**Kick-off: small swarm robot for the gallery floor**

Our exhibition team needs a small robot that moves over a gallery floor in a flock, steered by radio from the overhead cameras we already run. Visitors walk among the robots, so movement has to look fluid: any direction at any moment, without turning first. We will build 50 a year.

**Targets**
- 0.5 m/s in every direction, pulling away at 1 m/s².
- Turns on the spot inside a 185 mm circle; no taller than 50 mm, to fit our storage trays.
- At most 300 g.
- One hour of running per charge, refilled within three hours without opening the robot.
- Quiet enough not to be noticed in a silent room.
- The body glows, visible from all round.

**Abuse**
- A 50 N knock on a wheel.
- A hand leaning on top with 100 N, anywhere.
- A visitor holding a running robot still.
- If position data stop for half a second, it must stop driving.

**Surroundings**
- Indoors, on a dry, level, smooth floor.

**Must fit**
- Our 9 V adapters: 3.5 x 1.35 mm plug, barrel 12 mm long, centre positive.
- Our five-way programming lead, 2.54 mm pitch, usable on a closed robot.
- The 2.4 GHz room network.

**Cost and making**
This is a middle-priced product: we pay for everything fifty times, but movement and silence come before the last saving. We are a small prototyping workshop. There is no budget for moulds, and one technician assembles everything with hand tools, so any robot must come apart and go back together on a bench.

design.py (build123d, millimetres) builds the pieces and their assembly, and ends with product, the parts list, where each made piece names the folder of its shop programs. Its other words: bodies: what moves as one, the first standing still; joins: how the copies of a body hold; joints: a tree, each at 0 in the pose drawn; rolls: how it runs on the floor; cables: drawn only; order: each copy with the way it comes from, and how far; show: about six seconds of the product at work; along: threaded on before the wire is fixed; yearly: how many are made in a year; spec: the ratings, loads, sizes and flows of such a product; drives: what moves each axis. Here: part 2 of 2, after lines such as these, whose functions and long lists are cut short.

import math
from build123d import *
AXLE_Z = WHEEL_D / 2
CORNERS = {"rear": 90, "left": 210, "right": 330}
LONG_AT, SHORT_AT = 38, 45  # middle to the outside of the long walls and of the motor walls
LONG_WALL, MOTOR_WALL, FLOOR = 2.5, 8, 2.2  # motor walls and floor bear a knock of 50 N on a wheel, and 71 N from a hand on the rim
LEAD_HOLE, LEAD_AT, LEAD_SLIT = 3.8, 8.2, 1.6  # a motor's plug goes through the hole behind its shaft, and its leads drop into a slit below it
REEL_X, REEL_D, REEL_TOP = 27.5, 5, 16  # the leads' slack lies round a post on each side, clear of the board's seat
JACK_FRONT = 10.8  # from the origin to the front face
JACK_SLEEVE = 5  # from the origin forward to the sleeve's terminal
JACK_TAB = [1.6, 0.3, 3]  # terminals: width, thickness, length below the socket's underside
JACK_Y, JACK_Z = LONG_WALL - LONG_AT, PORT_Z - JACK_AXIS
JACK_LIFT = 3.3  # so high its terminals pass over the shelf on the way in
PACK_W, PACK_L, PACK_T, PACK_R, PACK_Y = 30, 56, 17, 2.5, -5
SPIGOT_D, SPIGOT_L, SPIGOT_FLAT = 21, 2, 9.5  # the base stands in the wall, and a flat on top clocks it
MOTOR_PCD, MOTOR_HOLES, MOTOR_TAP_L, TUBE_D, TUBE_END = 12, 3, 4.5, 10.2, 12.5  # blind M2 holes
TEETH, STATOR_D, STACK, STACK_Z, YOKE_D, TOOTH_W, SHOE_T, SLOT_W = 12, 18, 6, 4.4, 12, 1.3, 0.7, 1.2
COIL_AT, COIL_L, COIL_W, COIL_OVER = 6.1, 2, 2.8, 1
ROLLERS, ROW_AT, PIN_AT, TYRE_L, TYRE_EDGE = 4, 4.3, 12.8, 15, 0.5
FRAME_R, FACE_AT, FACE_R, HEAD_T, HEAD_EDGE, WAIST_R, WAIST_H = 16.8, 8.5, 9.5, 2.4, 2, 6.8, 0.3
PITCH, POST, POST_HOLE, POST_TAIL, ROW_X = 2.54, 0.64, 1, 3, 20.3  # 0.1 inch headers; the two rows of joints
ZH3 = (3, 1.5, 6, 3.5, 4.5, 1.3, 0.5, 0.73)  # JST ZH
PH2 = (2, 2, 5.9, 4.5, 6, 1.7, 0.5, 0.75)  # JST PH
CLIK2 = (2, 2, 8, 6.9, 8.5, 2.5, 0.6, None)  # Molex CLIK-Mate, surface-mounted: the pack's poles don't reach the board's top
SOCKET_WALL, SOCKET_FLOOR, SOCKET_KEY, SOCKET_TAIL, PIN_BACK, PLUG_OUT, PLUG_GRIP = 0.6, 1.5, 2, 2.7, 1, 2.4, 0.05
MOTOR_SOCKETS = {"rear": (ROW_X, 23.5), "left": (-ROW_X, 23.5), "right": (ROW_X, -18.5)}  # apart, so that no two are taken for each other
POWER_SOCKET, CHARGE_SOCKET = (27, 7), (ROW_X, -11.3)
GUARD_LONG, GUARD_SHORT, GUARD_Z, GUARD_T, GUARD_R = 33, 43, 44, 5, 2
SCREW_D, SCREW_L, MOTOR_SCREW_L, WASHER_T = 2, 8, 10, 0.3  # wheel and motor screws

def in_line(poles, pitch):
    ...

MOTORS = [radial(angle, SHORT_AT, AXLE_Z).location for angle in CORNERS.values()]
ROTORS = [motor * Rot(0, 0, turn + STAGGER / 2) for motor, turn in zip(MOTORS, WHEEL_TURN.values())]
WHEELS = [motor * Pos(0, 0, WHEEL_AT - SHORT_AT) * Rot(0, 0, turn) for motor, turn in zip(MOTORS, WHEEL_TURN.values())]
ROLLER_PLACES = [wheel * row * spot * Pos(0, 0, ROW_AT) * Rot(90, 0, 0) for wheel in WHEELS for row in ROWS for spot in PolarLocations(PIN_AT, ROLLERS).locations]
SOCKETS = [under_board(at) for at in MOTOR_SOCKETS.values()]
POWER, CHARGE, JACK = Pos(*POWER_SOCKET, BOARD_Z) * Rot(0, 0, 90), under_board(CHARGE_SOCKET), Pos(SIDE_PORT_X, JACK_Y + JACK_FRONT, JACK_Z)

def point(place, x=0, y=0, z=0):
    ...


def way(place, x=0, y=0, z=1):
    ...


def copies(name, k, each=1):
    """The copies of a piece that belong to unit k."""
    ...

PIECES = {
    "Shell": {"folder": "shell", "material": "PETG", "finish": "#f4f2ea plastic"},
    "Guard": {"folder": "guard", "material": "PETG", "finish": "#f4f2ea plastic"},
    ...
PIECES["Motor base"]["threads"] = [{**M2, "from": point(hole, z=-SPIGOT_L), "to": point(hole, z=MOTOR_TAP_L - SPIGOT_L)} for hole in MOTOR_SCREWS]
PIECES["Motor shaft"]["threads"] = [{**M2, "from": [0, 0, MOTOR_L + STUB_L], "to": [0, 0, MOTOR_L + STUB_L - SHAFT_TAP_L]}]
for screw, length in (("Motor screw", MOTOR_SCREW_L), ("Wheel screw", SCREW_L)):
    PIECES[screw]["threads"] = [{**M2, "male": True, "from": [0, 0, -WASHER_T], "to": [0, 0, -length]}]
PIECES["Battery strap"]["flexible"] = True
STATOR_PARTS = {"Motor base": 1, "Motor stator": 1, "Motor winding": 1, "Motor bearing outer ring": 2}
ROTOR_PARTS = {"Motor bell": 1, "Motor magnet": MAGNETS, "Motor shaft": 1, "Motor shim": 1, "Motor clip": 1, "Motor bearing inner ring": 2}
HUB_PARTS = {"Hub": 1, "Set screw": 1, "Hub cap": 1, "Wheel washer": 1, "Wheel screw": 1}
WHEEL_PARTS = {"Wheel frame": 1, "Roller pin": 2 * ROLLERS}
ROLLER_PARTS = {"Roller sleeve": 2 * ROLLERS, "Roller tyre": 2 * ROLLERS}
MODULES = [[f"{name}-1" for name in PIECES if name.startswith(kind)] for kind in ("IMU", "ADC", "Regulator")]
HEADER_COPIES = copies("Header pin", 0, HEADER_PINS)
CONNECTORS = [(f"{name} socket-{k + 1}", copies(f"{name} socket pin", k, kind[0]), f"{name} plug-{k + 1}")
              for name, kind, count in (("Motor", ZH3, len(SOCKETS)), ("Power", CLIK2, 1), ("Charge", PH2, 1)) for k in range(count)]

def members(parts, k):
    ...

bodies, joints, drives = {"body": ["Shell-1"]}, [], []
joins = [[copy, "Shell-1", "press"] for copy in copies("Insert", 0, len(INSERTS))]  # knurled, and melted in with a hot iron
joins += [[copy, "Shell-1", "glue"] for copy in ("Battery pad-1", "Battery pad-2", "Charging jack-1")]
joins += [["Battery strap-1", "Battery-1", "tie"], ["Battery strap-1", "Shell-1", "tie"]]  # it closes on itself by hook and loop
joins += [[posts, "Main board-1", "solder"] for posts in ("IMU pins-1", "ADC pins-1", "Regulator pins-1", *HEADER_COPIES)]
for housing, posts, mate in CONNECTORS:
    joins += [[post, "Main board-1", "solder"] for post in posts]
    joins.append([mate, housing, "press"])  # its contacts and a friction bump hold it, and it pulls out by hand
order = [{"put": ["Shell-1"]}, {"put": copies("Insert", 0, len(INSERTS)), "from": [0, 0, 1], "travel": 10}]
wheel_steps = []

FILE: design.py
for k, corner in enumerate(CORNERS):
    wheel, out, inward = f"{corner} wheel", way(MOTORS[k]), way(MOTORS[k], z=-1)
    bodies[wheel] = members(ROTOR_PARTS | HUB_PARTS | WHEEL_PARTS, k)
    joints.append({"name": wheel, "type": "hinge", "on": "body", "moves": wheel, "at": point(WHEELS[k]), "axis": out})
    # Direct drive in open loop, 0.02 N m per ampere; 275 rpm is 0.5 m/s. It cruises at 0.3 A (pull-out 0.006 N m; rolling asks 0.002),
    # and gathers speed at 0.45 A (pull-out 0.009 N m; 1 m/s2 asks 0.0052 with all drag)
    drives.append({"joint": wheel, "by": [f"Motor stator-{k + 1}", f"Motor bell-{k + 1}"], "rated": 0.004, "peak": 0.008, "speed": 1650, "brake": False})
    order.append({"put": members(STATOR_PARTS | ROTOR_PARTS, k), "from": out, "travel": 15})
    # the top screw rides in on the driver through the opposite port, and holds the motor; the lower two are set on the driver from above
    top, *lower = zip(copies("Motor screw", k, MOTOR_HOLES), copies("Washer", k, MOTOR_HOLES))
    order.append({"put": list(top), "from": inward, "travel": SHORT_AT + LONG_AT + SCREW_L})
    order += [{"put": list(pair), "path": [way(MOTORS[k], z=-20), [0, 0, 30]]} for pair in lower]
    for n in range(2 * k * ROLLERS + 1, 2 * (k + 1) * ROLLERS + 1):
        roller, place = f"roller {n}", ROLLER_PLACES[n - 1]
        bodies[roller] = [f"{name}-{n}" for name in ROLLER_PARTS]
        joints.append({"name": roller, "type": "hinge", "on": wheel, "moves": roller, "at": point(place), "axis": way(place)})
    wheel_steps += [{"put": [f"Hub-{k + 1}"], "from": out, "travel": 18},
                    {"put": members(WHEEL_PARTS | ROLLER_PARTS, k), "from": out, "travel": 20},
                    {"put": [f"Hub cap-{k + 1}"], "from": out, "travel": 8},
                    {"put": [f"Wheel screw-{k + 1}", f"Wheel washer-{k + 1}"], "from": out, "travel": 14},
                    {"put": [f"Set screw-{k + 1}"], "from": way(ROTORS[k], 1, 0, 0), "travel": 8}]

order += wheel_steps + [
    {"put": ["Charging jack-1", "Charging jack contacts-1"], "path": [[0, 0, JACK_LIFT], [-12, 0, 0], [0, 5, 0], [0, 0, 25]]},  # with its lead soldered on
    {"put": ["Battery pad-1", "Battery pad-2"], "from": [0, 0, 1], "travel": 35},
    {"put": ["Battery-1"], "from": [0, 0, 1], "travel": 35},
    {"put": ["Battery strap-1"], "in_place": "threaded"},  # it lies open in its tunnels before the pack goes in, and is closed now
    {"group": "lid", "steps": [{"put": ["Main board-1"]},
                               *[{"put": module, "from": [0, 0, 1], "travel": 8} for module in (*MODULES, ["Header bar-1", *HEADER_COPIES])],
                               *[{"put": [housing, *posts], "from": [0, 0, -1], "travel": 8} for housing, posts, _ in CONNECTORS],
                               # the lid lies upside down on the bench at the right rear wall, where all five leads reach their sockets, and is then turned over like a page
                               {"put": [mate for _, _, mate in CONNECTORS], "from": [0, 0, -1], "travel": 10}]},
    {"put": ["@lid"], "from": [0, 0, 1], "travel": 20},
    {"put": ["Board screw-1", "Board screw-2"], "from": [0, 0, 1], "travel": 10},
    {"put": ["Guard-1"], "from": [0, 0, 1], "travel": 20},
    {"put": ["Board screw-3", "Board screw-4", "Board screw-5"], "from": [0, 0, 1], "travel": 20}]


def lead(d, colours, course, socket, kind, order_in_plug, ends=None):
    """Wires side by side along a course of (point, heading, step from wire to wire), then up into their plug; ends gives each a start of its own."""
    poles, pitch, _, _, height, *_ = kind
    across = way(socket, 0, order_in_plug * pitch, 0)
    course = course + [(point(socket, z=level), (0, 0, 1), across) for level in (-height - PLUG_OUT, PIN_BACK - height)]
    wires = [[*end, *((Vector(*at) + Vector(*step) * n, heading) for at, heading, step in course)] for end, (_, n) in zip(ends or [()] * poles, in_line(poles, 1))]
    return [{"d": d, "finish": f"{colour} rubber",
             "through": [["body", [round(v, 2) for v in at], [round(v, 3) for v in Vector(*heading).normalized()]] for at, heading in wire]}
            for colour, wire in zip(colours, wires)]


def from_motor(k):
    """From the coils' ends, through the motor's base and the wall."""
    inward, across = way(MOTORS[k], z=-1), way(MOTORS[k], 0, THIN[2], 0)
    return [(point(MOTORS[k], -LEAD_AT, 0, STACK_Z - COIL_OVER), inward, across), *[(point(MOTORS[k], -LEAD_AT, 0, z), inward, THIN) for z in (-SPIGOT_L, -MOTOR_WALL - 1)]]


def loop(centre, r, angles, first, last, step):
    """A bundle's course round a circle, from the first height to the last; anticlockwise if the angles rise."""
    sense = math.copysign(1, angles.step)
    spokes = [Vector(1, 0, 0).rotate(Axis.Z, angle) for angle in angles]
    rise = (last - first) / (len(spokes) - 1)
    return [(tuple(Vector(*centre, first + n * rise) + spoke * r), (-sense * spoke.Y, sense * spoke.X, rise / (r * math.radians(abs(angles.step)))), step)
            for n, spoke in enumerate(spokes)]


# The leads lie in loops beside the battery, low in the shell and round its two posts
THIN_D, THICK_D, THIN, THICK = 0.9, 1.25, (0, 0, 1.2), (0, 0, -1.6)  # AWG 28 and AWG 24, each bundle stacked upright
PACK_END, LANE_Y, LOOP_R, LOW, MIDDLE, HIGH = PACK_Y + PACK_L / 2, 30, 7.5, 9.5, 14, 18
PHASES = ("black", "yellow", "blue")
JACK_ENDS = [[(point(JACK, JACK_TAB[0] / 2, y, 0.5 - JACK_TAB[2]), (1, 0, 0)), ((25, JACK_Y + JACK_FRONT + y + 3.5, MIDDLE + 0.6 * n), (0.2, 1, 0))] for y, n in ((-JACK_SLEEVE, -1), (0, 1))]
# Rails: pack, 7.4 V 5 A -> power plug (3 A) -> 3 A fuse -> switched FET -> VM, 7.4 V, 0.5 A running, 2.2 A at the very most -> regulator module -> 3.3 V, 0.4 A.
# With the switch off, all live copper lies under the board, but for the switch's own contact behind 100 k. The pack watches and balances its own cells.
# Motors: each has an STSPIN233 driver on VM (1.3 A, with its own dead time and heat cut-out) and three AWG 28 wires to its ZH plug (1 A); 0.45 A peak, pulsed at 30 kHz, 0.55 A with the ripple.
# All three plugs are pinned alike: 1 blue (U), 2 yellow (V), 3 black (W).
# Sensors: the inertial and converter modules hang on 3.3 V and I2C; the converter reads VM and the three shunts. The room's cameras correct the path.
# Lamps: three on VM under the board, each on a FET, and a red one on top. The red lamp and the switch aren't drawn; they have to stand in the guard's gap, to be seen and reached.
# Stop: no button. One line, pulled low, keeps all three drivers off. The firmware, which isn't part of this design, has to brake and
# drop that line on a radio stop, after 0.5 s without position data, and at 6.8 V; the regulator works down to 4.75 V.
# Charging, with the lid on: 9 V adapter -> charging jack (1 A) -> two AWG 28 wires -> charge plug (2 A) -> charger on the board, 8.4 V 0.44 A -> fuse -> pack.
cables = [
    *lead(THIN_D, PHASES, from_motor(0) + [((5, 31.5, LOW), (1, 0, 0), THIN), ((15, 32, LOW), (1, -0.4, 0), THIN), ((26, 21, LOW), (0.5, -0.9, 0), THIN)]
          + loop((24.3, 14.5), 4, range(0, -181, -90), LOW, LOW, THIN) + [((*MOTOR_SOCKETS["rear"], HIGH), (0, 0, 1), (1.5, 0, 0))], SOCKETS[0], ZH3, 1),
    *lead(THIN_D, PHASES, from_motor(1) + loop((-REEL_X, 0), LOOP_R, range(-45, 721, 45), LOW, HIGH - 1, THIN)
          + [((-ROW_X, 17, HIGH), (0, 1, 0), THIN)], SOCKETS[1], ZH3, 1),
    *lead(THIN_D, PHASES, from_motor(2) + [((28.8, -12, LOW), (0.3, 1, 0), THIN)] + loop((REEL_X, 0), LOOP_R, range(0, 181, 45), LOW, LOW, THIN)
          + [((ROW_X, -11, LOW), (0, -1, 0), THIN), ((*MOTOR_SOCKETS["right"], HIGH), (0, 0, 1), (0, 1.5, 0))], SOCKETS[2], ZH3, 1),
    *lead(THICK_D, ("black", "red"), [((-7, PACK_END, HIGH), (0, 1, 0), THICK), ((0, LANE_Y, HIGH), (1, 0, 0), THICK), ((17, LANE_Y, HIGH), (1, -0.2, 0), THICK),
                                      ((27, 19.5, HIGH), (0.5, -0.9, 0), THICK)] + loop((31.3, -1), 4.3, range(0, -181, -90), HIGH, HIGH, THICK)
          + [((27, 1.5, HIGH), (0, 1, 0), THICK)], POWER, CLIK2, -1),
    *lead(THIN_D, ("black", "red"), [((30, -11, MIDDLE), (0.6, 1, 0), THIN), ((35, 0, MIDDLE), (0, 1, 0), THIN)] + loop((25, 9), 5, range(45, 181, 45), MIDDLE, MIDDLE, THIN)
          + [((ROW_X, -3, MIDDLE), (0, -1, 0), THIN), ((*CHARGE_SOCKET, HIGH + 4), (0, 0, 1), (0, 2, 0))], CHARGE, PH2, 1, JACK_ENDS),
]


def drive(run):
    """The robot runs so far along x: the rear wheel rolls straight, and the front wheels turn at half its speed while their rollers let them slide."""
    return {"roll": run, **{f"{corner} wheel": round(math.degrees(run * math.sin(math.radians(CORNERS[corner])) / AXLE_Z)) for corner in ("left", "right")}}


product = {
    "name": "Robot",
    "yearly": 50,
    "pieces": PIECES,
    "bodies": bodies,
    "joins": joins,
    "joints": joints,
    "drives": drives,
    "order": order,
    "cables": cables,
    "rolls": {"along": [1, 0, 0], "wheels": [["rear wheel", *copies("Roller tyre", 0, 2 * ROLLERS)]]},
    "show": [{"light": True, "seconds": 0.5}, {"move": drive(160), "seconds": 1.5}, {"move": drive(-160), "seconds": 2.5}, {"move": drive(0), "seconds": 1.5}],
    "spec": {"grams": 275, "volts": 7.4, "watts": 4.5, "run_hours": 1,
             "loads": [{"on": "Wheel frame-1", "newtons": 50, "way": [0, 0, 1], "at": point(WHEELS[0], -FRAME_R, 0, ROW_AT)},
                       {"on": "Guard-1", "newtons": 100, "way": [0, 0, -1], "at": [0, PACK_END / 2, GUARD_Z + GUARD_T]}]},
}
